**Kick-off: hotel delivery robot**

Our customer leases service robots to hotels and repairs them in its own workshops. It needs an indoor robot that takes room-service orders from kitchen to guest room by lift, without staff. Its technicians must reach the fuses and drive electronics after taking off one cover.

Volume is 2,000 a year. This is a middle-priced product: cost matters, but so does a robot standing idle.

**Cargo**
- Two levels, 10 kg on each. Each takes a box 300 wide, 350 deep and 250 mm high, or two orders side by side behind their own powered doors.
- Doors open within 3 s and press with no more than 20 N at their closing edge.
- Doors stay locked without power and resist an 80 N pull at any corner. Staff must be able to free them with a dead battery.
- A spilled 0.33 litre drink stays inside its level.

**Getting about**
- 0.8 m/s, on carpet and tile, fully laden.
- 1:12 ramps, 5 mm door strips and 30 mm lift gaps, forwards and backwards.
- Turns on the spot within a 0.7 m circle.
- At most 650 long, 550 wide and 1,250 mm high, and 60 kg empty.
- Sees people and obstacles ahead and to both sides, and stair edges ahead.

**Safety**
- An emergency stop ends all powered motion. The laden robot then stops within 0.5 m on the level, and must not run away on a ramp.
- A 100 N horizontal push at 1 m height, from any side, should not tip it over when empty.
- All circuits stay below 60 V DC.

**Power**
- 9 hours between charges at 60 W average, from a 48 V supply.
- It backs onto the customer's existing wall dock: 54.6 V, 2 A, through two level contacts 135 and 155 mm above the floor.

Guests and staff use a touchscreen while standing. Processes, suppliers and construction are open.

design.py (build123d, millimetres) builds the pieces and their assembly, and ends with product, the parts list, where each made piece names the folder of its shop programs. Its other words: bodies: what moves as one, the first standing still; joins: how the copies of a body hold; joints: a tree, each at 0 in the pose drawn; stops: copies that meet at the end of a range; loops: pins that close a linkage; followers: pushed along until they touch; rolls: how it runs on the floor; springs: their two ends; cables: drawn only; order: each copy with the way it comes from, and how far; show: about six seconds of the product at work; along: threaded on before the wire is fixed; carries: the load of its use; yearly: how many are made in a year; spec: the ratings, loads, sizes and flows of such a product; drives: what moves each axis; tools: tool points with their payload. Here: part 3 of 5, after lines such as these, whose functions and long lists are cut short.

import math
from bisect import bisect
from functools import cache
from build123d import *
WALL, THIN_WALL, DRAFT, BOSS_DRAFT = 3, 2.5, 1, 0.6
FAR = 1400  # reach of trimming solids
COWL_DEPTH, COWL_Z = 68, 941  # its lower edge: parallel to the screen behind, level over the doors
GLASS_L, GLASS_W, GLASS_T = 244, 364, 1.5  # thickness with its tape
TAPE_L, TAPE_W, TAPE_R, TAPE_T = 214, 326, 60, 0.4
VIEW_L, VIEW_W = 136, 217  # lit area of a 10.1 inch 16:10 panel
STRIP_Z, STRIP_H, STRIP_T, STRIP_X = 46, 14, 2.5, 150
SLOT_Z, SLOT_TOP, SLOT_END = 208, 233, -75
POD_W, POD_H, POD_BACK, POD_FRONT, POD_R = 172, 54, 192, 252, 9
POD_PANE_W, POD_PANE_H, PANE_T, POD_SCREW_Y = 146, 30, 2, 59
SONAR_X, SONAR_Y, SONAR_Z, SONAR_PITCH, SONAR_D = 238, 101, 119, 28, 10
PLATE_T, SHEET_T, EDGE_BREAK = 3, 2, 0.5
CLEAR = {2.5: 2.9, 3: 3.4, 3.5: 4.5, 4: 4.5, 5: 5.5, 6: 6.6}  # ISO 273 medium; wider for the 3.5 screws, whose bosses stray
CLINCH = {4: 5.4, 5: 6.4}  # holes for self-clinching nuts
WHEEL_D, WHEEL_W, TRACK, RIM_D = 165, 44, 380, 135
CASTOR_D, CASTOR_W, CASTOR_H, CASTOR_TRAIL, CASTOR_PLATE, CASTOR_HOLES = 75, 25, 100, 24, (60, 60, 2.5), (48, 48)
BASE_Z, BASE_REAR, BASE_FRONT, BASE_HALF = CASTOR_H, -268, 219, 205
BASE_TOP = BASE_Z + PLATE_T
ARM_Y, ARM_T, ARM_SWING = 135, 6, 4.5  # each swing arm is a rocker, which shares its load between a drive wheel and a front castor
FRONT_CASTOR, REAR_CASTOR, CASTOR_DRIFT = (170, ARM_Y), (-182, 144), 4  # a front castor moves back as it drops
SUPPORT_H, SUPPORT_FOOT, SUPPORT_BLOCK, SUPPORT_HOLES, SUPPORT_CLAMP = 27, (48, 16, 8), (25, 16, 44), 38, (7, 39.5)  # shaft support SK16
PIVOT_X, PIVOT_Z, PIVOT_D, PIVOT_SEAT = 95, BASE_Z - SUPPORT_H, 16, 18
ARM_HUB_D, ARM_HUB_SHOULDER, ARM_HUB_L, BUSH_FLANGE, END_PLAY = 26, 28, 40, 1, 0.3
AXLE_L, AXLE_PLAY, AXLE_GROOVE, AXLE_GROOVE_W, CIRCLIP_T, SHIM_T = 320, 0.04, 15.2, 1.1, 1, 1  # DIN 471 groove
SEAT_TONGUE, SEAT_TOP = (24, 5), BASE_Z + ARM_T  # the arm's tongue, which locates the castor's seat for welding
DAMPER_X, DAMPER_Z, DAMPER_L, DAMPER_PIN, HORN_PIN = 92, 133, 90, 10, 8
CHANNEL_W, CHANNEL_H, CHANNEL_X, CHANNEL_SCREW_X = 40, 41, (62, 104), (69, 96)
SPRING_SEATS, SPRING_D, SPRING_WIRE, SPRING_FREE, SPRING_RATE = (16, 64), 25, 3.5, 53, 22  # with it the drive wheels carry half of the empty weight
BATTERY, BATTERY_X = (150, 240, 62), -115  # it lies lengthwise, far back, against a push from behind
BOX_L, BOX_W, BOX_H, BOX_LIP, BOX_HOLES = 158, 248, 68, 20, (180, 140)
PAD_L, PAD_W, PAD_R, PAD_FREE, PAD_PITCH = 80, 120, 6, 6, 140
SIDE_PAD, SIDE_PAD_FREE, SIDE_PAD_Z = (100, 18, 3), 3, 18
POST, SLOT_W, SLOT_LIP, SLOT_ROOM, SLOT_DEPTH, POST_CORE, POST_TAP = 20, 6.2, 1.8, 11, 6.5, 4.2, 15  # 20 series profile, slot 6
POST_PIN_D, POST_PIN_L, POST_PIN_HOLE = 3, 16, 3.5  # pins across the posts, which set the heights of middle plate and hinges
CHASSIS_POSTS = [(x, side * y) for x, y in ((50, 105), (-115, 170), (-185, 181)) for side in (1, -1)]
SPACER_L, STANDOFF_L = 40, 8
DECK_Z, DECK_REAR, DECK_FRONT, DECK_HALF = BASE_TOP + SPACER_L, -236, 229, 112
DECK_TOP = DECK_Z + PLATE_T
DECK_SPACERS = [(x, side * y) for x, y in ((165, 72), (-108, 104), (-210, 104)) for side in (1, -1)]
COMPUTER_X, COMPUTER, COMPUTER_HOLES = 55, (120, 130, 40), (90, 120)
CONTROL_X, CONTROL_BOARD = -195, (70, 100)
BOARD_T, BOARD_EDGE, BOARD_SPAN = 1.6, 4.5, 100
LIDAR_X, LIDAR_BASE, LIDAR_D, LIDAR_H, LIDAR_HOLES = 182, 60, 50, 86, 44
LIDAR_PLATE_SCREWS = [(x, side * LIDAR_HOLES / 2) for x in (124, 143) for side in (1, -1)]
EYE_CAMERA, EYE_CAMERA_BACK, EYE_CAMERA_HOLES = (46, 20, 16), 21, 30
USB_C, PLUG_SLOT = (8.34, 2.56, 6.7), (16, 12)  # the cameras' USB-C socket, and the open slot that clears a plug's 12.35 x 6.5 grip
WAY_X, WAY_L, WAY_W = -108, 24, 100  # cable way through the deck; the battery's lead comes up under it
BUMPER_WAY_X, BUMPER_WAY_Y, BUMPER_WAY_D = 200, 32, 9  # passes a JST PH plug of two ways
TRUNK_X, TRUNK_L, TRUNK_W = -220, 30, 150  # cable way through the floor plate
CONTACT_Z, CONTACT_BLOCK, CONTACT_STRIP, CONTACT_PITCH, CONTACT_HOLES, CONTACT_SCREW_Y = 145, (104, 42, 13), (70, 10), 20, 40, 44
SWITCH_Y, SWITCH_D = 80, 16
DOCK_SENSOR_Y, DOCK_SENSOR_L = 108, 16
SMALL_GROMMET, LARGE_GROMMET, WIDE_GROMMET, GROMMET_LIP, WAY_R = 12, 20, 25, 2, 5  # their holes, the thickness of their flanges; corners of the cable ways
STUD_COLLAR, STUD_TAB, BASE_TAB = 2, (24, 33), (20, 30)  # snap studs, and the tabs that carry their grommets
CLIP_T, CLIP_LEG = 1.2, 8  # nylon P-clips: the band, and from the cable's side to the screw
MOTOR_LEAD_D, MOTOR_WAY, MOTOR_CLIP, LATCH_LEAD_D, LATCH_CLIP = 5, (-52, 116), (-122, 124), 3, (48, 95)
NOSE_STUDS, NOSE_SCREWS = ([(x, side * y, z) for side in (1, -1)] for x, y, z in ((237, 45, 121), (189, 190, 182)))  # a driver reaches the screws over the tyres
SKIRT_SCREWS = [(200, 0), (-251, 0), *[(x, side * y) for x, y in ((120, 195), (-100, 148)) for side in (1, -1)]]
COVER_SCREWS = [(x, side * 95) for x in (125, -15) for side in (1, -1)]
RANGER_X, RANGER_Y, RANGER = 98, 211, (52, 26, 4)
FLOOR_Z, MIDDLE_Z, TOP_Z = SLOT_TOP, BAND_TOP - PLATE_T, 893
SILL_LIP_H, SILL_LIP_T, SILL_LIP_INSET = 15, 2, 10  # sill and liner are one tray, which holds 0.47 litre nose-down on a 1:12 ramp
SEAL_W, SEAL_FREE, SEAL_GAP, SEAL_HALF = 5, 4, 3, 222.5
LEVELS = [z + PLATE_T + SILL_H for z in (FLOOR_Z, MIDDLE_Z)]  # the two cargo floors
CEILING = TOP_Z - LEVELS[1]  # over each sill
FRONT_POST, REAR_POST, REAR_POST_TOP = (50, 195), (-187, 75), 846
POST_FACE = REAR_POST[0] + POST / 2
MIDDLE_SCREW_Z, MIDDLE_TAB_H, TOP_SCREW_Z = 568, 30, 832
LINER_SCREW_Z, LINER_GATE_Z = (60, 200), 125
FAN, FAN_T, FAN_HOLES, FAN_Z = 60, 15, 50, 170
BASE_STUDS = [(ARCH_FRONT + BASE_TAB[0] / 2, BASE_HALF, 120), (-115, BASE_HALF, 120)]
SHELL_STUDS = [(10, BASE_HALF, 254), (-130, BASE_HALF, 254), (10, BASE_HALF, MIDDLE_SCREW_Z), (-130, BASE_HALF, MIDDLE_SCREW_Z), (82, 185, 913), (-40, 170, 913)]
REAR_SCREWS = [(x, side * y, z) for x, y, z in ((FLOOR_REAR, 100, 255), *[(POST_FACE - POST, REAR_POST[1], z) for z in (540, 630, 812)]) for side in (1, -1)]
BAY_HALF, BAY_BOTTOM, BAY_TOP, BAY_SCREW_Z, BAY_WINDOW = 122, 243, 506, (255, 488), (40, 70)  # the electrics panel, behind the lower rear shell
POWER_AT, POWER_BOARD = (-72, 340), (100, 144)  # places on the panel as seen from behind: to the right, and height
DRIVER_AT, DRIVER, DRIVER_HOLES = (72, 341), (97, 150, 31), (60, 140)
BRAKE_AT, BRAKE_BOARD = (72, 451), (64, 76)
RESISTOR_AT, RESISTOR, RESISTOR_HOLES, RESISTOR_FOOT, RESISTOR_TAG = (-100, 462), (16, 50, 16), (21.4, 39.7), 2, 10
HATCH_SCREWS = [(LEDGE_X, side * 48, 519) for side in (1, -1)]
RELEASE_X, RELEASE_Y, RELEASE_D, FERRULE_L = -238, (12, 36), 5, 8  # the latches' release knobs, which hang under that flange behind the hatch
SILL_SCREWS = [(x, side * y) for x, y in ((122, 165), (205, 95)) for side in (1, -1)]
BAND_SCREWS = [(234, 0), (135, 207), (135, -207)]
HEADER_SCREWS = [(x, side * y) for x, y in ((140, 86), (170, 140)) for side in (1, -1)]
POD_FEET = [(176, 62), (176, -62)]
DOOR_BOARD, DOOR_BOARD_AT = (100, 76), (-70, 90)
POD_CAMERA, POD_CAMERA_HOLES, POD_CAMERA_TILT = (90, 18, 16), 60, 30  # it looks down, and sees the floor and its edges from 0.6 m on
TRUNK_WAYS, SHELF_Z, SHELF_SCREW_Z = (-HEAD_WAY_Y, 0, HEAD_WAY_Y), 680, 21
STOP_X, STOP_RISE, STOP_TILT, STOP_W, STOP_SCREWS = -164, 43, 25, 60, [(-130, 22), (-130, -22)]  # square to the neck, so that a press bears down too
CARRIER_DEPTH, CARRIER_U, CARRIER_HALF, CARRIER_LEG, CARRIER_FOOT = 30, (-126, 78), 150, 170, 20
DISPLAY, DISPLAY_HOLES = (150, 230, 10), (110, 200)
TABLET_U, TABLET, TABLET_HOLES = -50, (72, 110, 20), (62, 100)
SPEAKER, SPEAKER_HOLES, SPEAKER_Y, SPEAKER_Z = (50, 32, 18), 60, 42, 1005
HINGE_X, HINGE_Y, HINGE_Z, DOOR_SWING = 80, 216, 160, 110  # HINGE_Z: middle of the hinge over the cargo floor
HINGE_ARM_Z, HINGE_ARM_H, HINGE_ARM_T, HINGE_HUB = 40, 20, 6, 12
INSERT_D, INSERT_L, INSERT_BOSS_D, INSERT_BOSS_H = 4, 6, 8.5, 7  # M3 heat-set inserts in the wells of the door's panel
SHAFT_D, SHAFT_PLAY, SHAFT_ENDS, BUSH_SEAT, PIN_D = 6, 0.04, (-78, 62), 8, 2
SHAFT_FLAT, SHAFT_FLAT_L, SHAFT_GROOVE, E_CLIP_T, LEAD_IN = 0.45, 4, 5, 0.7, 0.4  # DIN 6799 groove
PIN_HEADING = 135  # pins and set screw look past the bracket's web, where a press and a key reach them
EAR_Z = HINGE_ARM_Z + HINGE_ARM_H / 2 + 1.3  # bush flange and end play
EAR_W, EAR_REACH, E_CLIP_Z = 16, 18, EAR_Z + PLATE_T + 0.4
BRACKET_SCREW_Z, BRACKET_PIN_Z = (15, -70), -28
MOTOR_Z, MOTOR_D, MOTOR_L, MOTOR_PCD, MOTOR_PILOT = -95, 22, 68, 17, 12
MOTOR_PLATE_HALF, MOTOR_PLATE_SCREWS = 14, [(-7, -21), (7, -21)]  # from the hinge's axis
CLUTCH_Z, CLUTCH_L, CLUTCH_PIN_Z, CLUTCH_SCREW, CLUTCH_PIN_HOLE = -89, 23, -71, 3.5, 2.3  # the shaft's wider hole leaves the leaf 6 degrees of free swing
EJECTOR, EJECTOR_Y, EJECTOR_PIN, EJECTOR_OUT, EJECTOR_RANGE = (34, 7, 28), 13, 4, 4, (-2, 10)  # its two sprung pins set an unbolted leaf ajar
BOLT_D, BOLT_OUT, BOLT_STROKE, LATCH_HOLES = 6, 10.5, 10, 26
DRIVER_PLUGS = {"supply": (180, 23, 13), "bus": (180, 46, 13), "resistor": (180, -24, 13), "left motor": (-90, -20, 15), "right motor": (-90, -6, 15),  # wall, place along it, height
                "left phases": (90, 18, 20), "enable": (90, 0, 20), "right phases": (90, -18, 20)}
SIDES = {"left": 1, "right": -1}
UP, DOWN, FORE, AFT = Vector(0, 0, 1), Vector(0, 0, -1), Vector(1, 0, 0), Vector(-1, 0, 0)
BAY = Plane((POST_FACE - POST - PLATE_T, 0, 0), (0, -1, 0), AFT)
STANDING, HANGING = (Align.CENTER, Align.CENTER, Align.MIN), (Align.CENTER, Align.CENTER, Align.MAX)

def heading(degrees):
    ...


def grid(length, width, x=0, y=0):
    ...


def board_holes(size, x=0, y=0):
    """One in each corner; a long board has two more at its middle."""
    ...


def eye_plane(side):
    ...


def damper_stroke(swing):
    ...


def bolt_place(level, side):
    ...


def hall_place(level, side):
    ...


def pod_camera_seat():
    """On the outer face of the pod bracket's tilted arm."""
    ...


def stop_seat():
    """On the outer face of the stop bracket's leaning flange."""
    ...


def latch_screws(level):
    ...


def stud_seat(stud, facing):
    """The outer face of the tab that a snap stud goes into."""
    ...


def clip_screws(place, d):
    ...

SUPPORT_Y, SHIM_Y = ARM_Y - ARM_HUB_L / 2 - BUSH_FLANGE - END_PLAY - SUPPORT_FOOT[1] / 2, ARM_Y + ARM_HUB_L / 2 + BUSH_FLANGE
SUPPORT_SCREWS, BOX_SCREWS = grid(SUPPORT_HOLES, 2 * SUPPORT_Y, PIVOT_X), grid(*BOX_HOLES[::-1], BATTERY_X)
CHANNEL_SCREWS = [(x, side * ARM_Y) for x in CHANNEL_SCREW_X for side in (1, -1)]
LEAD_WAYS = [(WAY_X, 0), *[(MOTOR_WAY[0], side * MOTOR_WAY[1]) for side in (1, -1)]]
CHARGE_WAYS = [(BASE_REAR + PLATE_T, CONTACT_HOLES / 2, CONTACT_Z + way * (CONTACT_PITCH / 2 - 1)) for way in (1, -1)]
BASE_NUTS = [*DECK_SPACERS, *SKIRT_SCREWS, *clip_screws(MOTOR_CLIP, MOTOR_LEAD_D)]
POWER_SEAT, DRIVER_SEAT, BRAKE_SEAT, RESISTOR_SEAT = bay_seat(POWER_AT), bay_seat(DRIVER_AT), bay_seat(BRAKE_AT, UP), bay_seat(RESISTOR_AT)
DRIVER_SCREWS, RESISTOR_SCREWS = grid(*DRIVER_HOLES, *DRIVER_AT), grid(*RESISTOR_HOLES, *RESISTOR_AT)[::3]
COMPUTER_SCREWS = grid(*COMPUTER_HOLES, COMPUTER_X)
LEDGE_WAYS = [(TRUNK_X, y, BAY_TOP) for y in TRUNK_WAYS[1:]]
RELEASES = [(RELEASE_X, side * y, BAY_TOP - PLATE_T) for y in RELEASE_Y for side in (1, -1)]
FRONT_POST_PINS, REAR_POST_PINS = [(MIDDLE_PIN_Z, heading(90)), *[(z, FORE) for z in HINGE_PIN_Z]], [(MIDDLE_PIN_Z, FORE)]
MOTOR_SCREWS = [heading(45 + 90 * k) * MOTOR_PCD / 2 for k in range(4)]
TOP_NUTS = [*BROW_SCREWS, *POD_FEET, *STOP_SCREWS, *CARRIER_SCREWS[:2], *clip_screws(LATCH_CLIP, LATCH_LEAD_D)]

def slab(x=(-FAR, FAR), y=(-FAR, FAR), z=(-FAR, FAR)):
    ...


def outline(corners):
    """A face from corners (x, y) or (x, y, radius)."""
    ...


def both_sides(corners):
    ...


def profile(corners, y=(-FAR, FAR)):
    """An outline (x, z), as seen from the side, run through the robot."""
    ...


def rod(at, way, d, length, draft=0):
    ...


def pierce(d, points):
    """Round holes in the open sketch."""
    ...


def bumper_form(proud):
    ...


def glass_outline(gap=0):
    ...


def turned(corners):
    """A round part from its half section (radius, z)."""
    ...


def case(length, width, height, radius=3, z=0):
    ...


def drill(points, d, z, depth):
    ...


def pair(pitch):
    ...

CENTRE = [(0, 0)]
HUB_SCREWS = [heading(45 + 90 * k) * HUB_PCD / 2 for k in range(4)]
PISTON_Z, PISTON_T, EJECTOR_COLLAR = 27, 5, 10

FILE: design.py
def make_castor_plate():
    length, width, t = CASTOR_PLATE
    with BuildPart() as plate:
        add(case(length, width, t, 6, -t))
        add(turned([(0, -t), (16, -t), (20, -6.8), (5, -6.8), (5, -14.2), (7.4, -14.2), (5, -16.6), (0, -16.6)]))
        drill(grid(*CASTOR_HOLES), 6.3, -t, t)
    return plate.part


def make_castor_fork():
    top, axle = -11.5, CASTOR_D / 2 - CASTOR_H
    with BuildPart() as fork:
        add(profile([(20, top), (20, top - 9), (-CASTOR_TRAIL + 6, axle - 10, 8), (-CASTOR_TRAIL - 13, axle - 10, 8), (-20, top)], (-18.5, 18.5)))
        add(slab(y=(-16, 16), z=(-FAR, top - 2.5)), mode=Mode.SUBTRACT)
        add(turned([(0, top), (22, top), (20, -7), (0, -7)]))
        drill(CENTRE, 10.2, -20, 20)
        add(rod((-CASTOR_TRAIL, -22, axle), (0, 1, 0), 8, 44))
        for side in (1, -1):
            with BuildSketch(Plane((-CASTOR_TRAIL, side * 18.5, axle), FORE, (0, side, 0))):
                RegularPolygon(6.5, 6, major_radius=False)
            extrude(amount=5)
    return fork.part


def make_castor_wheel():
    r, half = CASTOR_D / 2, CASTOR_W / 2
    with BuildPart() as wheel:
        add(turned(both_sides([(r, half, 4), (r - 12, half), (r - 12, 5), (9, 5), (9, 15.8), (4.1, 15.8)])))
    return wheel.part


def make_shaft_support():
    """Its screw draws the slit shut on the axle."""
    seat, height = SUPPORT_CLAMP
    with BuildPart() as support:
        Box(*SUPPORT_FOOT, align=STANDING)
        Box(*SUPPORT_BLOCK, align=STANDING)
        drill(pair(SUPPORT_HOLES), CLEAR[5], 0, SUPPORT_FOOT[2])
        add([rod((0, -SUPPORT_BLOCK[1] / 2, SUPPORT_H), (0, 1, 0), PIVOT_D, SUPPORT_BLOCK[1]), slab(x=(-0.75, 0.75), z=(SUPPORT_H, FAR)),
             rod((seat, 0, height), FORE, 7.5, seat), rod((0, 0, height), FORE, CLEAR[4], seat), rod((0, 0, height), AFT, 4, SUPPORT_BLOCK[0])], mode=Mode.SUBTRACT)
    return support.part


def make_circlip():
    r = AXLE_GROOVE / 2
    with BuildPart() as clip:
        with BuildSketch():
            with Locations((0, 0.44)):
                Circle(r + 1.76)
            with Locations((0, -r - 0.7)):
                RectangleRounded(10.1, 5.6, 1.5)
            Circle(r, mode=Mode.SUBTRACT)
            Rectangle(3.3, PIVOT_D, align=(Align.CENTER, Align.MAX), mode=Mode.SUBTRACT)
            pierce(1.7, [(3.35, -9), (-3.35, -9)])
        extrude(amount=CIRCLIP_T)
    return clip.part


def make_battery():
    with BuildPart() as battery:
        add(case(*BATTERY, 6))
        fillet(battery.edges().group_by(Axis.Z)[0], 3)
    return battery.part


def case_socket(size, facing, across, z):
    wall = (size[1] - 22 if facing % 180 else size[0]) / 2
    return Plane(heading(facing) * wall + heading(facing + 90) * across + UP * z, heading(facing + 90), heading(facing))


def finned_case(size, holes, ribs, sockets):
    """sockets: the way each one faces, its place across that wall, and its height."""
    length, width, height = size
    with BuildPart() as unit:
        add(case(length, width, 3))
        add(case(length, width - 22, height))
        with Locations((0, 0, height)), GridLocations(0, 8, 1, ribs):
            Box(length, 4, 12, mode=Mode.SUBTRACT)
        drill(grid(*holes), CLEAR[4], 0, 3)
        for socket in sockets:
            with BuildSketch(case_socket(size, *socket)):
                Rectangle(9, 9)
                Rectangle(7, 7, mode=Mode.SUBTRACT)
            extrude(amount=4)
    return unit.part


def make_wheel_driver():
    return finned_case(DRIVER, DRIVER_HOLES, 14, DRIVER_PLUGS.values())


def make_brake_resistor():
    width, length, height = RESISTOR
    with BuildPart() as resistor:
        add(case(RESISTOR_HOLES[0] + 8, length, RESISTOR_FOOT, 2))
        add(profile([(-width / 2 + 1, 0), (width / 2 - 1, 0), (width / 2, height, 5), (-width / 2, height, 5)], (-length / 2, length / 2)))
        add(rod((0, -length / 2 - RESISTOR_TAG, height / 2), (0, 1, 0), 2, length + 2 * RESISTOR_TAG))
        drill(grid(*RESISTOR_HOLES)[::3], 3.2, 0, RESISTOR_FOOT)
    return resistor.part


def make_navigation_computer():
    return finned_case(COMPUTER, COMPUTER_HOLES, 12, [(180, -45, 26), (180, 0, 28), (180, 24, 26), (0, 0, 19), (0, 42, 24), (0, -42, 24)])


def make_lidar_base():
    with BuildPart() as base:
        add(case(LIDAR_BASE, LIDAR_BASE, LIDAR_BASE, 8))
        drill(grid(LIDAR_HOLES, LIDAR_HOLES), 3, 0, 8)
    return base.part


def make_lidar_head():
    with BuildPart() as head:
        add(turned([(0, LIDAR_BASE), (LIDAR_D / 2, LIDAR_BASE), (LIDAR_D / 2 - 3, LIDAR_H, 3), (0, LIDAR_H)]))
    return head.part


def camera(size, holes):
    width, height, depth = size
    with BuildPart() as unit:
        add(case(width, height, depth, height / 3))
        drill([*pair(width * 0.6), *CENTRE], height * 0.4, depth - 1.5, 2)
        drill(pair(holes), 3, 0, 8)
        with BuildSketch():
            SlotOverall(*USB_C[:2])
        extrude(amount=USB_C[2], mode=Mode.SUBTRACT)
    return unit.part


def make_pod_camera():
    return camera(POD_CAMERA, POD_CAMERA_HOLES)


def make_base_camera():
    return camera(EYE_CAMERA, EYE_CAMERA_HOLES)


def make_sonar():
    with BuildPart() as sonar:
        add(case(SONAR_PITCH + 16, 18, 3, z=-3))
        add([rod((x, y, 0), UP, SONAR_D, 14) for x, y in pair(SONAR_PITCH)])
        drill(CENTRE, 4, -3, 3)
    return sonar.part

def make_side_range_sensor():
    """Its two lenses look out of the slot, from its long edge."""
    length, width, height = RANGER
    with BuildPart() as sensor:
        add(case(*RANGER, 10))
        add([rod((x, width / 2, height / 2), (0, -1, 0), height - 1, 1) for x, _ in pair(length / 3)], mode=Mode.SUBTRACT)
    return sensor.part


def make_dock_sensor():
    with BuildPart() as sensor:
        add(turned([(0, -DOCK_SENSOR_L), (SWITCH_D / 2, -DOCK_SENSOR_L), (SWITCH_D / 2, 0), (9.5, 0), (9.5, 6, 1), (7, 6), (7, 5), (0, 5)]))
    return sensor.part


def make_sill_seal():
    """Drawn free; it runs under the liner's mouth, and up at both ends of the sill's lip."""
    half = [(SEAL_HALF, -SEAL_W), (SEAL_HALF, SILL_LIP_H), (SEAL_HALF - SEAL_W, SILL_LIP_H), (SEAL_HALF - SEAL_W, 0)]
    with BuildPart() as seal:
        with BuildSketch(Plane.YZ):
            add(outline([*half, *[(-y, z) for y, z in half[::-1]]]))
        extrude(amount=SEAL_FREE)
    return seal.part


def block(size, radius=1):
    with BuildPart() as part:
        add(case(*size, radius))
    return part.part


def make_switch_strip():
    with BuildPart() as strip:
        add(bumper_form(STRIP_T) & slab(x=(STRIP_X, FAR), z=(STRIP_Z, STRIP_Z + STRIP_H)))
        add(bumper_form(0), mode=Mode.SUBTRACT)
    return strip.part


def make_screen_glass():
    with BuildPart() as glass:
        extrude(glass_outline(), GLASS_T - TAPE_T, DOWN)
        Box(VIEW_L + 0.6, VIEW_W + 0.6, 2 * GLASS_T, mode=Mode.SUBTRACT)
    return glass.part


def make_display():
    back = -GLASS_T - DISPLAY[2]
    with BuildPart() as display:
        add(case(*DISPLAY, 2, back))
        Box(VIEW_L, VIEW_W, GLASS_T, align=HANGING)
        add([rod((x, y, back), DOWN, 7, CARRIER_DEPTH + back) for x, y in grid(*DISPLAY_HOLES)])
        drill(grid(*DISPLAY_HOLES), 3, -CARRIER_DEPTH, 8)
    return display.part


def make_display_computer():
    length, width, height = TABLET
    with BuildPart() as unit:
        add(case(length, width, 3))
        add(case(length, width - 20, height))
        drill(grid(*TABLET_HOLES), CLEAR[3], 0, 3)
    return unit.part


def make_speaker():
    width, height, depth = SPEAKER
    with BuildPart() as speaker:
        add(case(*SPEAKER))
        add(case(SPEAKER_HOLES + 9, 10, 3))
        with BuildSketch(Plane.XY.offset(depth)):
            SlotOverall(width - 8, height - 8)
        extrude(amount=-3, taper=45, mode=Mode.SUBTRACT)
        drill(pair(SPEAKER_HOLES), CLEAR[3], 0, 3)
    return speaker.part


def make_fan_frame():
    with BuildPart() as frame:
        add(case(FAN, FAN, FAN_T, 4))
        drill(CENTRE, FAN - 3, 0, FAN_T)
        drill(grid(FAN_HOLES, FAN_HOLES), 4.3, 0, FAN_T)
        with Locations((0, 0, FAN_T)):
            Cylinder(14.5, 2.4, align=HANGING)
            with PolarLocations(21, 3):
                Box(17, 3, 2.4, align=HANGING)
    return frame.part


def make_fan_rotor():
    with BuildPart() as rotor:
        add(rod((0, 0, 1), UP, 29, FAN_T - 3.4))
        with Locations((0, 0, 6.5)), PolarLocations(20, 7):
            Box(14, 12, 0.8, rotation=(40, 0, 0))
    return rotor.part


def make_door_motor():
    r = MOTOR_D / 2
    with BuildPart() as motor:
        add(turned([(2.03, 2), (MOTOR_PILOT / 2, 2), (MOTOR_PILOT / 2, 0), (r, 0), (r, -28), (r - 0.3, -28), (r - 0.3, 8 - MOTOR_L), (r - 1, 8 - MOTOR_L), (r - 1, -MOTOR_L), (0, -MOTOR_L),
                    (0, -10.1), (4.1, -10.1), (4.1, -7.9), (2.03, -7.9)]))
        drill(MOTOR_SCREWS, 2.5, -4, 4)
    return motor.part


def make_door_motor_shaft():
    with BuildPart() as shaft:
        add(turned([(0, -10), (4, -10), (4, -8), (2, -8), (2, 11.6), (1.6, 12), (0, 12)]))
        add(slab(x=(1.5, FAR), z=(4, FAR)), mode=Mode.SUBTRACT)
    return shaft.part


def make_slip_clutch():
    floor = SHAFT_ENDS[0] - CLUTCH_Z
    with BuildPart() as clutch:
        add(turned([(2, 0), (8, 0), (8, 7), (11, 7), (11, 14), (6, 14), (6, CLUTCH_L), (3, CLUTCH_L), (3, floor), (2, floor)]))
        add(rod((0, 0, CLUTCH_SCREW), FORE, 3, 9), mode=Mode.SUBTRACT)
        add(rod((-8, 0, CLUTCH_PIN_Z - CLUTCH_Z), FORE, PIN_D, 16), mode=Mode.SUBTRACT)
    return clutch.part


def make_e_clip():
    with BuildPart() as clip:
        with BuildSketch():
            Circle(11 / 2)
            Circle(SHAFT_GROOVE / 2, mode=Mode.SUBTRACT)
            Rectangle(11, 0.85 * SHAFT_GROOVE, align=(Align.MIN, Align.CENTER), mode=Mode.SUBTRACT)
        extrude(amount=E_CLIP_T)
    return clip.part


def make_release_knob():
    with BuildPart() as knob:
        add(turned([(0, -FERRULE_L), (RELEASE_D / 2, -FERRULE_L), (RELEASE_D / 2, 3), (3.4, 3), (3.4, 15), (7, 16), (7, 23, 2), (0, 23)]))
        with BuildSketch():
            RegularPolygon(3.5, 6, major_radius=False)
        extrude(amount=3)
    return knob.part


def make_ejector_case():
    low, high = (EJECTOR_COLLAR + end for end in EJECTOR_RANGE)
    with BuildPart() as unit:
        add(case(*EJECTOR, 1))
        drill(pair(2 * EJECTOR_Y), EJECTOR_PIN + 1.2, low, high - low + 2)
        drill(pair(2 * EJECTOR_Y), EJECTOR_PIN + 0.1, low, EJECTOR[2])
    return unit.part


def make_ejector_pin():
    r, foot, tip = EJECTOR_PIN / 2, EJECTOR_COLLAR, EJECTOR[2] + EJECTOR_OUT
    with BuildPart() as plunger:
        add(turned([(0, foot), (r + 0.55, foot), (r + 0.55, foot + 2), (r, foot + 2), (r, tip, 1.5), (0, tip)]))
    return plunger.part


def make_latch_solenoid():
    with BuildPart() as latch:
        add(case(LATCH_HOLES + 8, 16, 6))
        add(case(18, 16, 30, 2))
        drill(pair(LATCH_HOLES), 3, 0, 6)
        drill(CENTRE, BOLT_D + 0.1, 0, 16)
        drill(CENTRE, 9.2, 16, 2 + BOLT_STROKE)
    return latch.part


def make_latch_bolt():
    r, tip = BOLT_D / 2, -PLATE_T - BOLT_OUT
    with BuildPart() as bolt:
        add(turned([(0, tip), (r - 1, tip), (r, tip + 1), (r, 16), (4.5, 16), (4.5, 18), (0, 18)]))
    return bolt.part


def make_stop_body():
    with BuildPart() as body:
        add(turned([(0, -13), (11, -13), (11, 0), (14.75, 0), (14.75, 11), (8.1, 11), (8.1, 9), (9.2, 9), (9.2, 2), (0, 2)]))
    return body.part


def make_stop_head():
    with BuildPart() as head:
        add(turned([(0, 7), (9.1, 7), (9.1, 9), (8, 9), (8, 20), (20, 20, 1.5), (20, 39, 9), (0, 39)]))
    return head.part


def make_stop_contacts():
    with BuildPart() as contacts:
        add(case(29.5, 29.5, 6, 2, -19))
        add(case(38, 20, 28, 1, -47))
    return contacts.part


def make_power_button():
    with BuildPart() as button:
        add(turned([(0, -20), (SWITCH_D / 2, -20), (SWITCH_D / 2, 0), (10, 0), (10, 7), (7, 8), (6, 7), (6, 9), (0, 9)]))
    return button.part


def make_charging_socket():
    with BuildPart() as socket:
        r = SWITCH_D / 2
        add(turned([(0, -7.5), (r, -7.5), (r, -2.5), (9.5, -2.5), (9.5, 0), (r, 0), (r, 11.5), (6.6, 11.5), (6.6, 2), (0, 2)]))
        add([rod(heading(120 * k) * 7.6 / 2 + DOWN * 12, UP, 2, 21) for k in range(3)])
    return socket.part


def bush(bore, outside, length, flange):  # sold oversize for an H7 seat, and drawn as pressed in
    with BuildPart() as part:
        add(turned([(bore / 2 + 0.02, 1), (flange / 2, 1), (flange / 2, 0), (outside / 2, 0), (outside / 2, 1.5 - length), (outside / 2 - 0.3, 1 - length), (bore / 2 + 0.02, 1 - length)]))
    return part.part


def screw(d, length, head, height, key, dome=True):
    crown = [(head / 2, 0.3 * height), (0.42 * head, 0.65 * height), (0.3 * head, height)] if dome else [(head / 2, height - 0.5), (head / 2 - 0.5, height)]
    with BuildPart() as part:
        add(turned([(0, -length), (d / 2 - 0.25, -length), (d / 2, 0.5 - length), (d / 2, 0), (head / 2, 0), *crown, (0, height)]))
        with BuildSketch(Plane.XY.offset(height)):
            RegularPolygon(key / 2, 6, major_radius=False)
        extrude(amount=-0.6 * height, mode=Mode.SUBTRACT)
    return part.part


def shoulder_screw(d, length, thread, tail, head, height):
    with BuildPart() as part:
        add(turned([(0, -tail), (thread / 2, -tail), (thread / 2, 0), (d / 2 - 0.02, 0), (d / 2 - 0.02, length), (head / 2, length), (head / 2, length + height), (0, length + height)]))
        with BuildSketch(Plane.XY.offset(length + height)):
            RegularPolygon(d / 4, 6, major_radius=False)
        extrude(amount=-0.6 * height, mode=Mode.SUBTRACT)
    return part.part


def nut(d, flats, height, collar=0):
    with BuildPart() as part:
        with BuildSketch():
            RegularPolygon(flats / 2, 6, major_radius=False)
        extrude(amount=height)
        if collar:
            add(rod((0, 0, height), UP, flats - 1, collar, -15))
        Hole(d / 2)
    return part.part


def standoff(d, length, flats, thread):
    with BuildPart() as part:
        with BuildSketch():
            RegularPolygon(flats / 2, 6, major_radius=False)
        extrude(amount=length)
        add(rod((0, 0, 0), DOWN, d, thread))
        drill(CENTRE, d, length - thread, thread)
    return part.part


def make_slot_nut():
    """Its sprung ball, drawn pressed in by the slot's floor, keeps it where it is set."""
    with BuildPart() as part:
        with BuildSketch(Plane.YZ.offset(-4)):
            Polygon((-5, 0), (-5, -1.9), (-3.2, -3.7), (3.2, -3.7), (5, -1.9), (5, 0), (2.9, 0), (2.9, 1.3), (-2.9, 1.3), (-2.9, 0), align=None)
        extrude(amount=12)
        with Locations((5.5, 0, SLOT_LIP - SLOT_DEPTH + 1.5)):
            Sphere(1.5)
        Hole(5 / 2)
    return part.part


def make_insert():  # 4.6 across its knurl, drawn at the size of its hole
    with BuildPart() as part:
        Cylinder(INSERT_D / 2, INSERT_L, align=HANGING)
        Hole(1.5)
    return part.part


def clinch_nut(d, body):
    with BuildPart() as part:
        add(turned([(d / 2, -0.9), (CLINCH[d] / 2, -0.9), (CLINCH[d] / 2, 0), (body / 2, 0), (body / 2, 2), (d / 2, 2)]))
    return part.part


def grommet(hole, bore, flange, cone=0):
    top, bottom = GROMMET_LIP, -PLATE_T - GROMMET_LIP
    lip = [(cone / 2, -PLATE_T), (hole / 2 - 0.5, bottom)] if cone else [(flange / 2, -PLATE_T, 0.8), (flange / 2, bottom, 0.8)]
    with BuildPart() as part:
        add(turned([(bore / 2, top, 0.4), (flange / 2, top, 0.8), (flange / 2, 0, 0.8), (hole / 2, 0), (hole / 2, -PLATE_T), *lip, (bore / 2, bottom, 0.4)]))
    return part.part


def make_blind_grommet():
    with BuildPart() as part:
        add(grommet(SMALL_GROMMET, 8, 16, cone=14))
        add(rod((0, 0, 0.5), UP, 10, 1))
    return part.part


def edge_guard(length, width):
    with BuildPart() as part:
        add(case(length + 3, width + 3, PLATE_T + 2, WAY_R + 1.5, -PLATE_T - 1))
        add(slab(z=(-PLATE_T, 0)) - case(length, width, PLATE_T, WAY_R, -PLATE_T), mode=Mode.SUBTRACT)
        add(case(length - 3, width - 3, PLATE_T + 2, WAY_R - 1.5, -PLATE_T - 1), mode=Mode.SUBTRACT)
    return part.part


def p_clip(d):
    screw_x, middle = d / 2 + CLIP_LEG, d / 2 + CLIP_T
    with BuildPart() as clip:
        with BuildSketch(Plane.XZ):
            Rectangle(screw_x + 5, 2 * CLIP_T, align=(Align.MIN, Align.MIN))  # both legs, screwed shut
            with Locations((0, middle)):
                Circle(middle)
                Circle(d / 2, mode=Mode.SUBTRACT)
        extrude(amount=5, both=True)
        drill([(screw_x, 0)], 4.4, 0, 2 * CLIP_T)
        fillet(clip.edges().filter_by(Axis.Z).group_by(Axis.X)[-1], 4)
    return clip.part


def make_snap_stud():
    neck = STUD_COLLAR + PLATE_T + 2 * GROMMET_LIP
    with BuildPart() as stud:
        add(turned([(0, -9), (1.5, -9), (1.75, -8.5), (1.75, 0), (4, 0), (4, neck), (4.5, neck + 0.5), (4.5, neck + 2), (3, neck + 5), (0, neck + 5)]))
        with BuildSketch():
            RegularPolygon(5.5, 6, major_radius=False)
        extrude(amount=STUD_COLLAR)
    return stud.part


def make_set_screw():
    with BuildPart() as part:
        add(turned([(0, -6), (1, -6), (1.5, -5.5), (1.5, 0), (0.8, 0), (0.8, -2), (0, -2)]))
    return part.part


def pin(d, length, bore=0):
    with BuildPart() as part:
        Cylinder(d / 2, length, align=STANDING)
        if bore:
            Hole(bore / 2)
    return part.part


# ================================================================ where each copy stands, and the order of assembly
PLACES, BODIES = {}, {"frame": []}
JOINS, JOINTS, DRIVES, STOPS, LOOPS, SPRINGS, FOLLOWERS, WHEELS = [], [], [], [], [], [], [], []


def at(origin, z=UP, x=None):
    return Plane(origin=origin, x_dir=x, z_dir=z).location


def place(piece, *spots, body="frame"):
    """Notes where copies of a piece stand and what they move with, and gives their names."""
    known = PLACES.setdefault(piece, [])
    names = [f"{piece}-{len(known) + k + 1}" for k in range(len(spots) or 1)]
    known.extend(spots or [Location()])
    BODIES.setdefault(body, []).extend(names)
    return names


def last(piece):
    return f"{piece}-{len(PLACES[piece])}"


def put(names, way=UP, travel=60, **more):
    return {"put": names, "from": list(way), "travel": travel, **more}


def group(name, steps, way=UP, travel=60, **more):
    return [{"group": name, "steps": steps}, {"put": ["@" + name], **more} if "path" in more else put(["@" + name], way, travel, **more)]


def fasten(piece, way, points, z=None, body="frame", via=None):
    """One step of like screws or nuts, which come from 'way' and bear at the points. via: the move that brings them in from outside."""
    names = place(piece, *[at(p if z is None else (*tuple(p)[:2], z), way) for p in points], body=body)
    return {"put": names, "path": [list(way * 30), list(via)]} if via else put(names, way, 25)


def joined(names, other, how):
    JOINS.extend([name, other, how] for name in names)
    return names


def joint(name, kind, on, point, axis, **more):
    JOINTS.append({"name": name, "type": kind, "on": on, "moves": name, "at": list(point), "axis": list(axis), **more})


def grommets(size, way, points, sheet, z=None):
    step = fasten(f"{size} grommet", way, points, z)
    joined(step["put"], sheet, "snap")
    return step


def clinch_nuts(d, way, points, sheet, z=None):
    """Pressed into the face that looks away from their screws; on painted plates before the coat, with their threads masked."""
    step = fasten(f"Clinch nut M{d}", way, points, z)
    joined(step["put"], sheet, "press")
    return step


def snap_studs(way, points):
    """Each is screwed into a cover's boss, and snaps into the grommet that faces it."""
    step = fasten("Snap stud", way, points)
    for stud, p in zip(step["put"], points):
        gaps = [(spot.position - Vector(p)).length for spot in PLACES["Small grommet"]]
        joined([stud], f"Small grommet-{gaps.index(min(gaps)) + 1}", "snap")
    return step


def shell_grommets(studs, sheet):
    return [grommets("Small", heading(side * 90), [stud_seat((x, side * y, z), side * 90) for x, y, z in studs], sheet) for side in (1, -1)]


def clip_steps(piece, spot, d, z):
    return [put(place(piece, *[at((spot[0], side * spot[1], z), UP, (0, -side, 0)) for side in (1, -1)])), fasten("Screw M4x8", UP, clip_screws(spot, d), z + 2 * CLIP_T)]


def castor_steps(name, x, y, on, top):
    swivel, wheel, axle = f"{name} castor", f"{name} castor wheel", (x - CASTOR_TRAIL, y, CASTOR_D / 2)
    bolts = grid(*CASTOR_HOLES, x, y)
    unit = place("Castor plate", Pos(x, y, BASE_Z), body=on) + place("Castor fork", Pos(x, y, BASE_Z), body=swivel) + place("Castor wheel", at(axle, (0, 1, 0)), body=wheel)
    joint(swivel, "hinge", on, (x, y, BASE_Z - 10), UP)
    joint(wheel, "hinge", swivel, axle, (0, 1, 0))
    WHEELS.append([wheel, last("Castor wheel")])
    return [put(unit, DOWN), fasten("Screw M6x20", UP, bolts, top, on), fasten("Lock nut M6", DOWN, bolts, BASE_Z - CASTOR_PLATE[2], on)]


def drive_unit_steps(name, side):
    """Support, rocker, shim and circlip go onto one end of the axle."""
    arm, wheel = f"{name} swing arm", f"{name} wheel"
    out, y, across = Vector(0, side, 0), side * ARM_Y, (0, 1, 0)
    pivot, motor = Vector(PIVOT_X, y, PIVOT_Z), Plane((0, y + side * ARM_T / 2, WHEEL_D / 2), FORE, out)
    joint(arm, "hinge", "frame", pivot, across, range=[-ARM_SWING, ARM_SWING])
    joint(wheel, "hinge", arm, (0, side * TRACK / 2, WHEEL_D / 2), across)
    steps = [put(joined(place("Shaft support", at((PIVOT_X, side * SUPPORT_Y, BASE_Z), DOWN, FORE)), "Pivot axle-1", "clamp"), out, 80),
             *group(f"{name} drive unit", [
                 put(place("Swing arm", Plane.XZ.offset(-y - ARM_T / 2).location, body=arm)),
                 put(joined(place("Arm hub", at(pivot + out * ARM_HUB_L / 2, -out), body=arm), last("Swing arm"), "weld"), out),  # MAG fillet all round
                 put(joined(place("Castor seat", Pos(FRONT_CASTOR[0], y, BASE_Z), body=arm), last("Swing arm"), "weld"), DOWN),  # MAG fillet on both sides of the rib
                 *[put(joined(place("Arm bush", at(pivot + way * ARM_HUB_L / 2, way), body=arm), last("Arm hub"), "press"), way) for way in (out, -out)],
                 put(place("Hub motor stator", motor.location, body=arm) + place("Hub motor rotor", motor.location, body=wheel) + place("Tyre", motor.location, body=wheel), out),
                 fasten("Hub screw M6x14, thread lock", -out, [motor.from_local_coords(p) - out * ARM_T for p in HUB_SCREWS], body=arm),
                 *castor_steps(f"front {name}", FRONT_CASTOR[0], y, arm, SEAT_TOP)], out, 80),
             put(place("Axle shim", at((PIVOT_X, side * SHIM_Y, PIVOT_Z), out)), out, 10),
             put(joined(place("Circlip", at((PIVOT_X, side * (SHIM_Y + SHIM_T), PIVOT_Z), out, FORE)), "Pivot axle-1", "snap"), out, 8)]
    DRIVES.append({"joint": wheel, "by": [last("Hub motor stator"), last("Hub motor rotor")], "rated": 5, "peak": 12, "speed": 560})  # 0.8 m/s
    WHEELS.append([wheel, last("Tyre")])
    return steps


def damper_steps(name, side):
    arm, damper, piston = f"{name} swing arm", f"{name} damper", f"{name} damper rod"
    out, across = Vector(0, side, 0), (0, 1, 0)
    eye = Vector(DAMPER_X, side * ARM_Y, DAMPER_Z)
    horn, strut = eye + AFT * DAMPER_L, at(eye, AFT, UP)
    steps = [put(place("Damper body", strut, body=damper) + place("Damper spring", strut * Pos(0, 0, SPRING_SEATS[0]), body=damper) + place("Damper rod", strut, body=piston), UP, 100),
             put(place("Pivot screw", at(eye + out * CHANNEL_W / 2, -out)), -out, 70),
             fasten("Lock nut M8", out, [eye + out * CHANNEL_W / 2]),
             put(place("Horn screw", at(horn + out * 8, -out), body=piston), -out),
             {"put": place("Lock nut M6", at(horn + out * 8, out), body=piston), "path": [list(out * 12), list(UP * 60)]}]
    joint(damper, "hinge", "frame", eye, across)
    joint(piston, "slide", damper, eye + AFT * 40, AFT, range=[round(damper_stroke(swing), 2) for swing in (ARM_SWING, -ARM_SWING)])
    LOOPS.append({"between": [piston, arm], "at": list(horn), "axis": across})
    STOPS.extend({"joint": arm, "at": end, "between": [last("Damper rod"), last("Damper body")]} for end in (-ARM_SWING, ARM_SWING))
    SPRINGS.append({"copy": last("Damper spring"), "from": [damper, list(eye + AFT * SPRING_SEATS[0])], "to": [piston, list(eye + AFT * SPRING_SEATS[1])]})
    return steps


def board_steps(piece, size, seat):
    def holes(height):
        return [seat.from_local_coords((x, y, height)) for x, y in board_holes(size)]
    return [fasten("Standoff", seat.z_dir, holes(0)), put(place(piece, seat.offset(STANDOFF_L).location), seat.z_dir), fasten("Screw M3x6", seat.z_dir, holes(STANDOFF_L + BOARD_T))]


def chassis_steps():
    block_face, under, left = BASE_REAR - CONTACT_BLOCK[2], BASE_Z - SHEET_T, (0, 1, 0)
    strips = [CONTACT_Z + way * CONTACT_PITCH / 2 for way in (1, -1)]
    box, walls = at((BATTERY_X, 0, BASE_Z - BOX_H), UP, left), [(heading(90 * k), (BOX_L, BOX_W)[k % 2] / 2 - SHEET_T) for k in range(4)]
    cameras = [eye_plane(side).offset(-EYE_CAMERA_BACK) for side in (1, -1)]
    return [
        put(place("Base plate")),
        clinch_nuts(5, UP, BOX_SCREWS + SUPPORT_SCREWS, "Base plate-1", BASE_TOP),
        clinch_nuts(5, DOWN, CHANNEL_SCREWS, "Base plate-1", BASE_Z),
        clinch_nuts(4, UP, SKIRT_SCREWS, "Base plate-1", BASE_TOP),
        clinch_nuts(4, DOWN, [p for p in BASE_NUTS if p not in SKIRT_SCREWS], "Base plate-1", BASE_Z),
        grommets("Small", FORE, [*CHARGE_WAYS, *[stud_seat(stud, 0) for stud in NOSE_STUDS]], "Base plate-1"),
        grommets("Small", UP, [(BUMPER_WAY_X, BUMPER_WAY_Y)], "Base plate-1", BASE_TOP),
        grommets("Wide", UP, LEAD_WAYS, "Base plate-1", BASE_TOP),
        *shell_grommets(BASE_STUDS, "Base plate-1"),
        put(place("Suspension bracket", Pos(0, ARM_Y, BASE_TOP), Pos(0, -ARM_Y, BASE_TOP))),
        fasten("Screw M5x8", UP, CHANNEL_SCREWS, BASE_TOP + PLATE_T),
        put(place("Chassis post", *[Pos(x, y, BASE_TOP) for x, y in CHASSIS_POSTS])),
        fasten("Screw M5x16", DOWN, CHASSIS_POSTS, BASE_Z),
        *[step for name, side in SIDES.items() for step in castor_steps(f"rear {name}", REAR_CASTOR[0], side * REAR_CASTOR[1], "frame", BASE_TOP)],
        *group("running gear", [put(place("Pivot axle", at((PIVOT_X, 0, PIVOT_Z), left))), *[step for name, side in SIDES.items() for step in drive_unit_steps(name, side)]], DOWN, 180),
        fasten("Screw M5x16", DOWN, SUPPORT_SCREWS, BASE_Z - SUPPORT_FOOT[2]),
        fasten("Clamp screw M4x16", FORE, [(PIVOT_X + SUPPORT_CLAMP[0], side * SUPPORT_Y, BASE_Z - SUPPORT_CLAMP[1]) for side in (1, -1)]),
        *[step for name, side in SIDES.items() for step in damper_steps(name, side)],
        put(joined(place("Battery pad", *[Pos(BATTERY_X + x, 0, BASE_Z - PAD_FREE) for x, _ in pair(PAD_PITCH)]), "Base plate-1", "glue"), DOWN),
        *group("battery in its box", [
            put(place("Battery box", box)),
            put(joined(place("Battery side pad", *[box * at(out * half + UP * SIDE_PAD_Z, -out, out.cross(UP)) for out, half in walls]), "Battery box-1", "glue"), UP, 80),
            put(place("Battery", box * Pos(0, 0, SHEET_T)), UP, 80)], DOWN, 110),
        fasten("Screw M5x8", DOWN, BOX_SCREWS, under),
        *clip_steps("Motor lead clip", MOTOR_CLIP, MOTOR_LEAD_D, BASE_TOP),
        *group("charging contacts", [
            put(place("Contact block", at((BASE_REAR, 0, CONTACT_Z), AFT, left))),
            put(place("Charging strip", *[at((block_face, 0, z), AFT, left) for z in strips]), AFT),
            fasten("Screw M3x6", FORE, [(block_face + WALL, y, z) for y, _ in pair(CONTACT_HOLES) for z in strips])], AFT),
        fasten("Screw 3.5x12", FORE, [(BASE_REAR + PLATE_T, side * CONTACT_SCREW_Y, CONTACT_Z) for side in (1, -1)]),
        fasten("Power button", AFT, [(BASE_REAR, SWITCH_Y, CONTACT_Z)]),
        fasten("Panel nut", FORE, [(BASE_REAR + PLATE_T, SWITCH_Y, CONTACT_Z)]),
        put(place("Charging socket", at((BASE_REAR + PLATE_T, -SWITCH_Y, CONTACT_Z), AFT)), FORE),
        fasten("Panel nut", AFT, [(BASE_REAR, -SWITCH_Y, CONTACT_Z)]),
        fasten("Dock sensor", AFT, [(BASE_REAR, side * DOCK_SENSOR_Y, CONTACT_Z) for side in (1, -1)]),
        fasten("Panel nut", FORE, [(BASE_REAR + PLATE_T, side * DOCK_SENSOR_Y, CONTACT_Z) for side in (1, -1)]),
        *group("nose", [
            put(place("Nose cover")),
            snap_studs(AFT, NOSE_STUDS),
            put(joined(place("Camera window", *[eye_plane(side).location for side in (1, -1)]), "Nose cover-1", "glue"), FORE),
            put(place("Sonar", *[at((SONAR_X, side * SONAR_Y, SONAR_Z), FORE, left) for side in (1, -1)]), AFT, 160),
            fasten("Screw 3.5x12", AFT, [(SONAR_X - 3, side * SONAR_Y, SONAR_Z) for side in (1, -1)])], FORE, 180),
        fasten("Screw 3.5x12", AFT, [(x - PLATE_T, y, z) for x, y, z in NOSE_SCREWS]),
        fasten("Deck spacer", UP, DECK_SPACERS, BASE_TOP),
        *group("electronics deck", [
            put(place("Deck")),
            clinch_nuts(4, DOWN, [*COVER_SCREWS, *COMPUTER_SCREWS], "Deck-1", DECK_Z),
            put(joined(place("Deck edge guard", Pos(WAY_X, 0, DECK_TOP)), "Deck-1", "snap")),
            put(place("Base camera", *[seat.location for seat in cameras]), FORE),
            *[fasten("Screw M3x8", -seat.z_dir, [seat.from_local_coords((x, 0, -PLATE_T)) for x, _ in pair(EYE_CAMERA_HOLES)]) for seat in cameras],
            *group("lidar", [
                put(place("Lidar plate", Pos(0, 0, DECK_Z - PLATE_T))),
                put(place("Lidar base", Pos(LIDAR_X, 0, DECK_Z)) + place("Lidar head", Pos(LIDAR_X, 0, DECK_Z))),
                fasten("Screw M3x8", DOWN, grid(LIDAR_HOLES, LIDAR_HOLES, LIDAR_X), DECK_Z - PLATE_T)], DOWN, 100),
            fasten("Screw M3x6", DOWN, LIDAR_PLATE_SCREWS, DECK_Z - PLATE_T),
            put(place("Navigation computer", Pos(COMPUTER_X, 0, DECK_TOP))),
            fasten("Screw M4x8", UP, COMPUTER_SCREWS, DECK_TOP + 3),
            *board_steps("Controller board", CONTROL_BOARD, Plane((CONTROL_X, 0, DECK_TOP), FORE, UP))], UP, 110),
        fasten("Screw M4x8", UP, DECK_SPACERS, DECK_TOP),
        put(place("Slot cover"), UP, 100),
        fasten("Screw M4x8", UP, COVER_SCREWS, DECK_TOP + THIN_WALL),
        put(joined(place("Side range sensor", *[at((RANGER_X, side * RANGER_Y, SLOT_Z), UP, FORE * side) for side in (1, -1)]), "Slot cover-1", "glue"))]


def latch_steps(level):
    steps = []
    for name, side in SIDES.items():
        latch, seat = f"{LEVEL_NAMES[level]} {name} latch", at(bolt_place(level, side) + UP * PLATE_T, UP, (0, 1, 0))
        steps.append(put(place("Latch solenoid", seat) + place("Latch bolt", seat, body=latch)))
        joint(latch, "slide", "frame", seat.position + UP * 8, UP, range=[0, BOLT_STROKE])
        DRIVES.append({"joint": latch, "by": [last("Latch solenoid"), last("Latch bolt")], "rated": 3, "peak": 5, "speed": 70})
    # a leaf counts as locked while its Hall switch sees the striker's magnet and the latch's own switch has the bolt out
    switches = place("Hall switch", *[Pos(hall_place(level, side)) for side in (1, -1)])
    return [*steps, fasten("Screw M3x8", DOWN, latch_screws(level), LEVELS[level] + CEILING), put(joined(switches, ("Header-1", "Top plate-1")[level], "glue"))]


LEVEL_NAMES = ("lower", "upper")
MIDDLE_SEATS = {side: Vector(FRONT_POST[0], side * (FRONT_POST[1] - POST / 2), MIDDLE_SCREW_Z) for side in (1, -1)}


def rear_seats(*heights):
    return [Vector(POST_FACE, side * REAR_POST[1], z) for z in heights for side in (1, -1)]


def hinge_centre(level, side):
    return Vector(HINGE_X, side * HINGE_Y, LEVELS[level] + HINGE_Z)


def bracket_seats(level, side):
    return [Vector(FRONT_POST[0] + POST / 2, side * FRONT_POST[1], LEVELS[level] + HINGE_Z + z) for z in BRACKET_SCREW_Z]


def post_pin_steps():
    steps = []
    for k, side in enumerate((1, -1), 1):
        for name, (x, y), pins in (("Front post", FRONT_POST, FRONT_POST_PINS), ("Rear post", REAR_POST, REAR_POST_PINS)):
            for z, hole in pins:
                way = Vector(hole.X, -side * hole.Y)
                spot = at(Vector(x, side * y, z) + way * (POST / 2 + PLATE_T - POST_PIN_L), way)
                steps.append(put(joined(place("Post pin", spot), f"{name}-{k}", "press"), way, 25))
    return steps

def body_frame_steps():
    top, left, posts = TOP_Z + PLATE_T, (0, 1, 0), both_sides([FRONT_POST, REAR_POST])
    stop, pod, lens = stop_seat(), at((POD_BACK, 0, COWL_Z), FORE, left), pod_camera_seat()
    shelf_seats, bay_seats = ([p + AFT * POST for p in rear_seats(*heights)] for heights in ([SHELF_Z + SHELF_SCREW_Z], BAY_SCREW_Z))
    seats = [*[(p, FORE) for p in rear_seats(MIDDLE_SCREW_Z, TOP_SCREW_Z, *[floor + z for floor in LEVELS for z in LINER_SCREW_Z])],
             *[(p, FORE) for level in (0, 1) for side in (1, -1) for p in bracket_seats(level, side)],
             *[(Vector(p), AFT) for p in REAR_SCREWS[2:] + shelf_seats + bay_seats], *[(p, Vector(0, -side, 0)) for side, p in MIDDLE_SEATS.items()]]
    joint("stop button", "slide", "frame", stop.offset(10).origin, -stop.z_dir, range=[0, 5])  # it latches when pressed, and a twist lets it spring back
    return [*group("body frame", [
        put(place("Floor plate")),
        clinch_nuts(4, DOWN, SILL_SCREWS, "Floor plate-1", FLOOR_Z),
        clinch_nuts(5, FORE, [(x + PLATE_T, y, z) for x, y, z in REAR_SCREWS[:2]], "Floor plate-1"),
        *shell_grommets(SHELL_STUDS[:2], "Floor plate-1"),
        grommets("Blind", UP, COMPUTER_SCREWS, "Floor plate-1", FLOOR_Z + PLATE_T),
        put(joined(place("Floor edge guard", Pos(TRUNK_X, 0, FLOOR_Z + PLATE_T)), "Floor plate-1", "snap")),
        put(place("Front post", *[Pos(x, y, FLOOR_Z + PLATE_T) for x, y in both_sides([FRONT_POST])]) + place("Rear post", *[Pos(x, y, FLOOR_Z + PLATE_T) for x, y in both_sides([REAR_POST])])),
        fasten("Screw M5x16", DOWN, posts, FLOOR_Z),
        *[put(place("Slot nut", *[at(p - way * SLOT_LIP, way, UP) for p, way in seats if p.Z == z]), UP, top + 10 - z) for z in sorted({p.Z for p, _ in seats})],
        *post_pin_steps(),
        *group("middle level", [
            put(place("Middle plate")),
            clinch_nuts(4, DOWN, SILL_SCREWS, "Middle plate-1", MIDDLE_Z),
            clinch_nuts(4, UP, BAND_SCREWS + HEADER_SCREWS, "Middle plate-1", MIDDLE_Z + PLATE_T),
            *shell_grommets(SHELL_STUDS[2:4], "Middle plate-1"),
            *[step for x, y in both_sides([DOOR_BOARD_AT]) for step in board_steps("Door board", DOOR_BOARD, Plane((x, y, MIDDLE_Z), FORE, DOWN))]], UP, 350),
        *[fasten("Screw M5x8", Vector(0, -side, 0), [p - Vector(0, side * PLATE_T, 0)]) for side, p in MIDDLE_SEATS.items()],
        *group("top level", [
            put(place("Top plate")),
            clinch_nuts(4, DOWN, TOP_NUTS, "Top plate-1", TOP_Z),
            *shell_grommets(SHELL_STUDS[4:], "Top plate-1"),
            *clip_steps("Latch lead clip", LATCH_CLIP, LATCH_LEAD_D, top),
            *latch_steps(1),
            *group("pod", [
                put(place("Pod bracket", pod * Pos(0, 0, -PLATE_T))),
                clinch_nuts(4, AFT, [(POD_BACK - PLATE_T, side * POD_SCREW_Y, COWL_Z) for side in (1, -1)], "Pod bracket-1"),
                put(place("Pod camera", lens.location), lens.z_dir),
                fasten("Screw M3x8", -lens.z_dir, [lens.from_local_coords((x, 0, -PLATE_T)) for x, _ in pair(POD_CAMERA_HOLES)]),
                put(place("Sensor pod", pod), FORE, 70),
                put(place("Screw M4x8", *[pod * Pos(side * POD_SCREW_Y, 0, THIN_WALL) for side in (1, -1)]), FORE, 70),
                put(joined(place("Pod window", pod * Pos(0, 0, POD_FRONT - POD_BACK - PANE_T / 2)), "Sensor pod-1", "glue"), FORE)]),
            fasten("Screw M4x8", UP, POD_FEET, top + PLATE_T),
            put(place("Stop bracket", Pos(0, 0, top))),
            fasten("Screw M4x8", UP, STOP_SCREWS, top + PLATE_T),
            put(place("Emergency stop body", stop.location) + place("Emergency stop button", stop.location, body="stop button"), stop.z_dir),
            {"put": place("Emergency stop nut", stop.offset(-PLATE_T - 6).location), "path": [list(stop.z_dir * -20), [0, 60, 0]]},
            {"put": place("Emergency stop contacts", stop.location), "path": [list(stop.z_dir * -20), [0, 60, 0]]}], UP, 100),
        fasten("Screw M5x16", UP, both_sides([FRONT_POST]), top),
        put(place("Cable shelf", Pos(0, 0, SHELF_Z)), AFT),
        fasten("Screw M5x8", AFT, [p + AFT * PLATE_T for p in shelf_seats]),
        grommets("Large", UP, [(TRUNK_X, y, SHELF_Z + PLATE_T) for y in TRUNK_WAYS], "Cable shelf-1"),
        fasten("Screw M5x8", FORE, [p + FORE * PLATE_T for p in rear_seats(MIDDLE_SCREW_Z, TOP_SCREW_Z)])]),
        fasten("Screw M5x16", UP, CHASSIS_POSTS[:2], FLOOR_Z + PLATE_T, via=FORE * 220),
        fasten("Screw M5x16", UP, CHASSIS_POSTS[2:], FLOOR_Z + PLATE_T)]


def electrics_steps():
    """Every fuse, plug and screw on the panel faces the lower rear shell, which comes off by four screws."""
    panel = "Electrics panel-1"
    return [*group("electrics", [
        put(place("Electrics panel", BAY.offset(-PLATE_T).location)),
        clinch_nuts(4, FORE, [BAY.from_local_coords((u, z, -PLATE_T)) for u, z in DRIVER_SCREWS], panel),
        clinch_nuts(5, FORE, [(x + PLATE_T, y, z) for x, y, z in HATCH_SCREWS], panel),
        grommets("Wide", UP, LEDGE_WAYS, panel),
        put(place("Wheel driver", DRIVER_SEAT.location), AFT),
        fasten("Screw M4x8", AFT, [BAY.from_local_coords((u, z, 3)) for u, z in DRIVER_SCREWS]),
        put(place("Brake resistor", RESISTOR_SEAT.location), AFT),
        fasten("Screw M3x6", AFT, [BAY.from_local_coords((u, z, RESISTOR_FOOT)) for u, z in RESISTOR_SCREWS]),
        *board_steps("Brake board", BRAKE_BOARD, BRAKE_SEAT),
        *board_steps("Power board", POWER_BOARD, POWER_SEAT),
        fasten("Release knob", DOWN, RELEASES)], path=[[-5, 0, 0], [0, 0, 35], [-100, 0, 0]]),
        put(place("Screw M5x8", *[at((BAY.origin.X, p.Y, p.Z), AFT) for p in rear_seats(*BAY_SCREW_Z)]), AFT)]


def bolts_drawn(level):
    return {BODIES[f"{LEVEL_NAMES[level]} {name} latch"][0]: [0, 0, BOLT_STROKE] for name in SIDES}


def door_drive_steps(level, name, side):
    """The hinge is built and pinned on the bench, where the shaft lines up its arms and a block backs each hub; then it goes onto its pin in the post."""
    door, centre = f"{LEVEL_NAMES[level]} {name} door", hinge_centre(level, side)
    motor, turn, out, inward = Pos(centre + UP * MOTOR_Z), Rot(0, 0, side * PIN_HEADING), heading(side * PIN_HEADING), Vector(0, -side, 0)
    bracket, = place(f"{name.title()} hinge bracket", at((FRONT_POST[0] + POST / 2, 0, centre.Z), FORE, (0, 1, 0)))
    arms = place("Hinge arm", *[at(centre + way * HINGE_ARM_Z, UP * side, FORE) for way in (UP, DOWN)], body=door)
    shaft, = place("Door shaft", Pos(centre) * turn, body=door)

    def pinned(z, *tight_in):
        pins = place("Spring pin", at(centre + UP * z - out * HINGE_HUB / 2, out), body=door)
        for piece in tight_in:
            joined(pins, piece, "press")
        return put(pins, out, 40)
    steps = [put([bracket]),
             *[put(joined(place("Door bush", at(centre - way * EAR_Z, way)), bracket, "press"), way, 20) for way in (UP, DOWN)],
             put(arms, inward),
             *group(f"{door} shaft", [put([shaft]), put(joined(place("E-clip", Pos(centre + UP * E_CLIP_Z) * turn, body=door), shaft, "snap"), -out, 20)], UP, 140),
             pinned(HINGE_ARM_Z, arms[0], shaft), pinned(-HINGE_ARM_Z, arms[1], shaft),
             put(place("Slip clutch", Pos(centre + UP * CLUTCH_Z) * turn, body=door), DOWN),
             pinned(CLUTCH_PIN_Z, last("Slip clutch")),
             *group(f"{door} motor", [
                 put(place("Motor plate", at(motor.position, UP, FORE * side))),
                 put(place("Door motor", motor) + place("Door motor shaft", motor * turn, body=door), DOWN),
                 fasten("Screw M2.5x6", UP, [motor.position + p + UP * PLATE_T for p in MOTOR_SCREWS])], DOWN),
             fasten("Flange screw M3x8", DOWN, [motor.position + Vector(x, side * y) for x, y in MOTOR_PLATE_SCREWS]),
             fasten("Set screw", out, [centre + out * 7.5 + UP * (CLUTCH_Z + CLUTCH_SCREW)], body=door)]
    # once the bolt has dropped, the motor backs off through the free swing, so that the ejector never has to turn the gears;
    joint(door, "hinge", "frame", centre, UP * side, range=[0, DOOR_SWING], after={f"{LEVEL_NAMES[level]} {name} latch": BOLT_STROKE})
    STOPS.append({"joint": door, "at": DOOR_SWING, "between": [arms[0], bracket]})
    DRIVES.append({"joint": door, "by": [last("Door motor"), last("Door motor shaft")], "rated": 0.9, "peak": 1.5, "speed": 50})
    return [*group(f"{door} drive", steps, path=[[2 * PLATE_T, 0, 0], [0, side * 90, 0]]), fasten("Screw M5x8", FORE, [p + FORE * PLATE_T for p in bracket_seats(level, side)])]
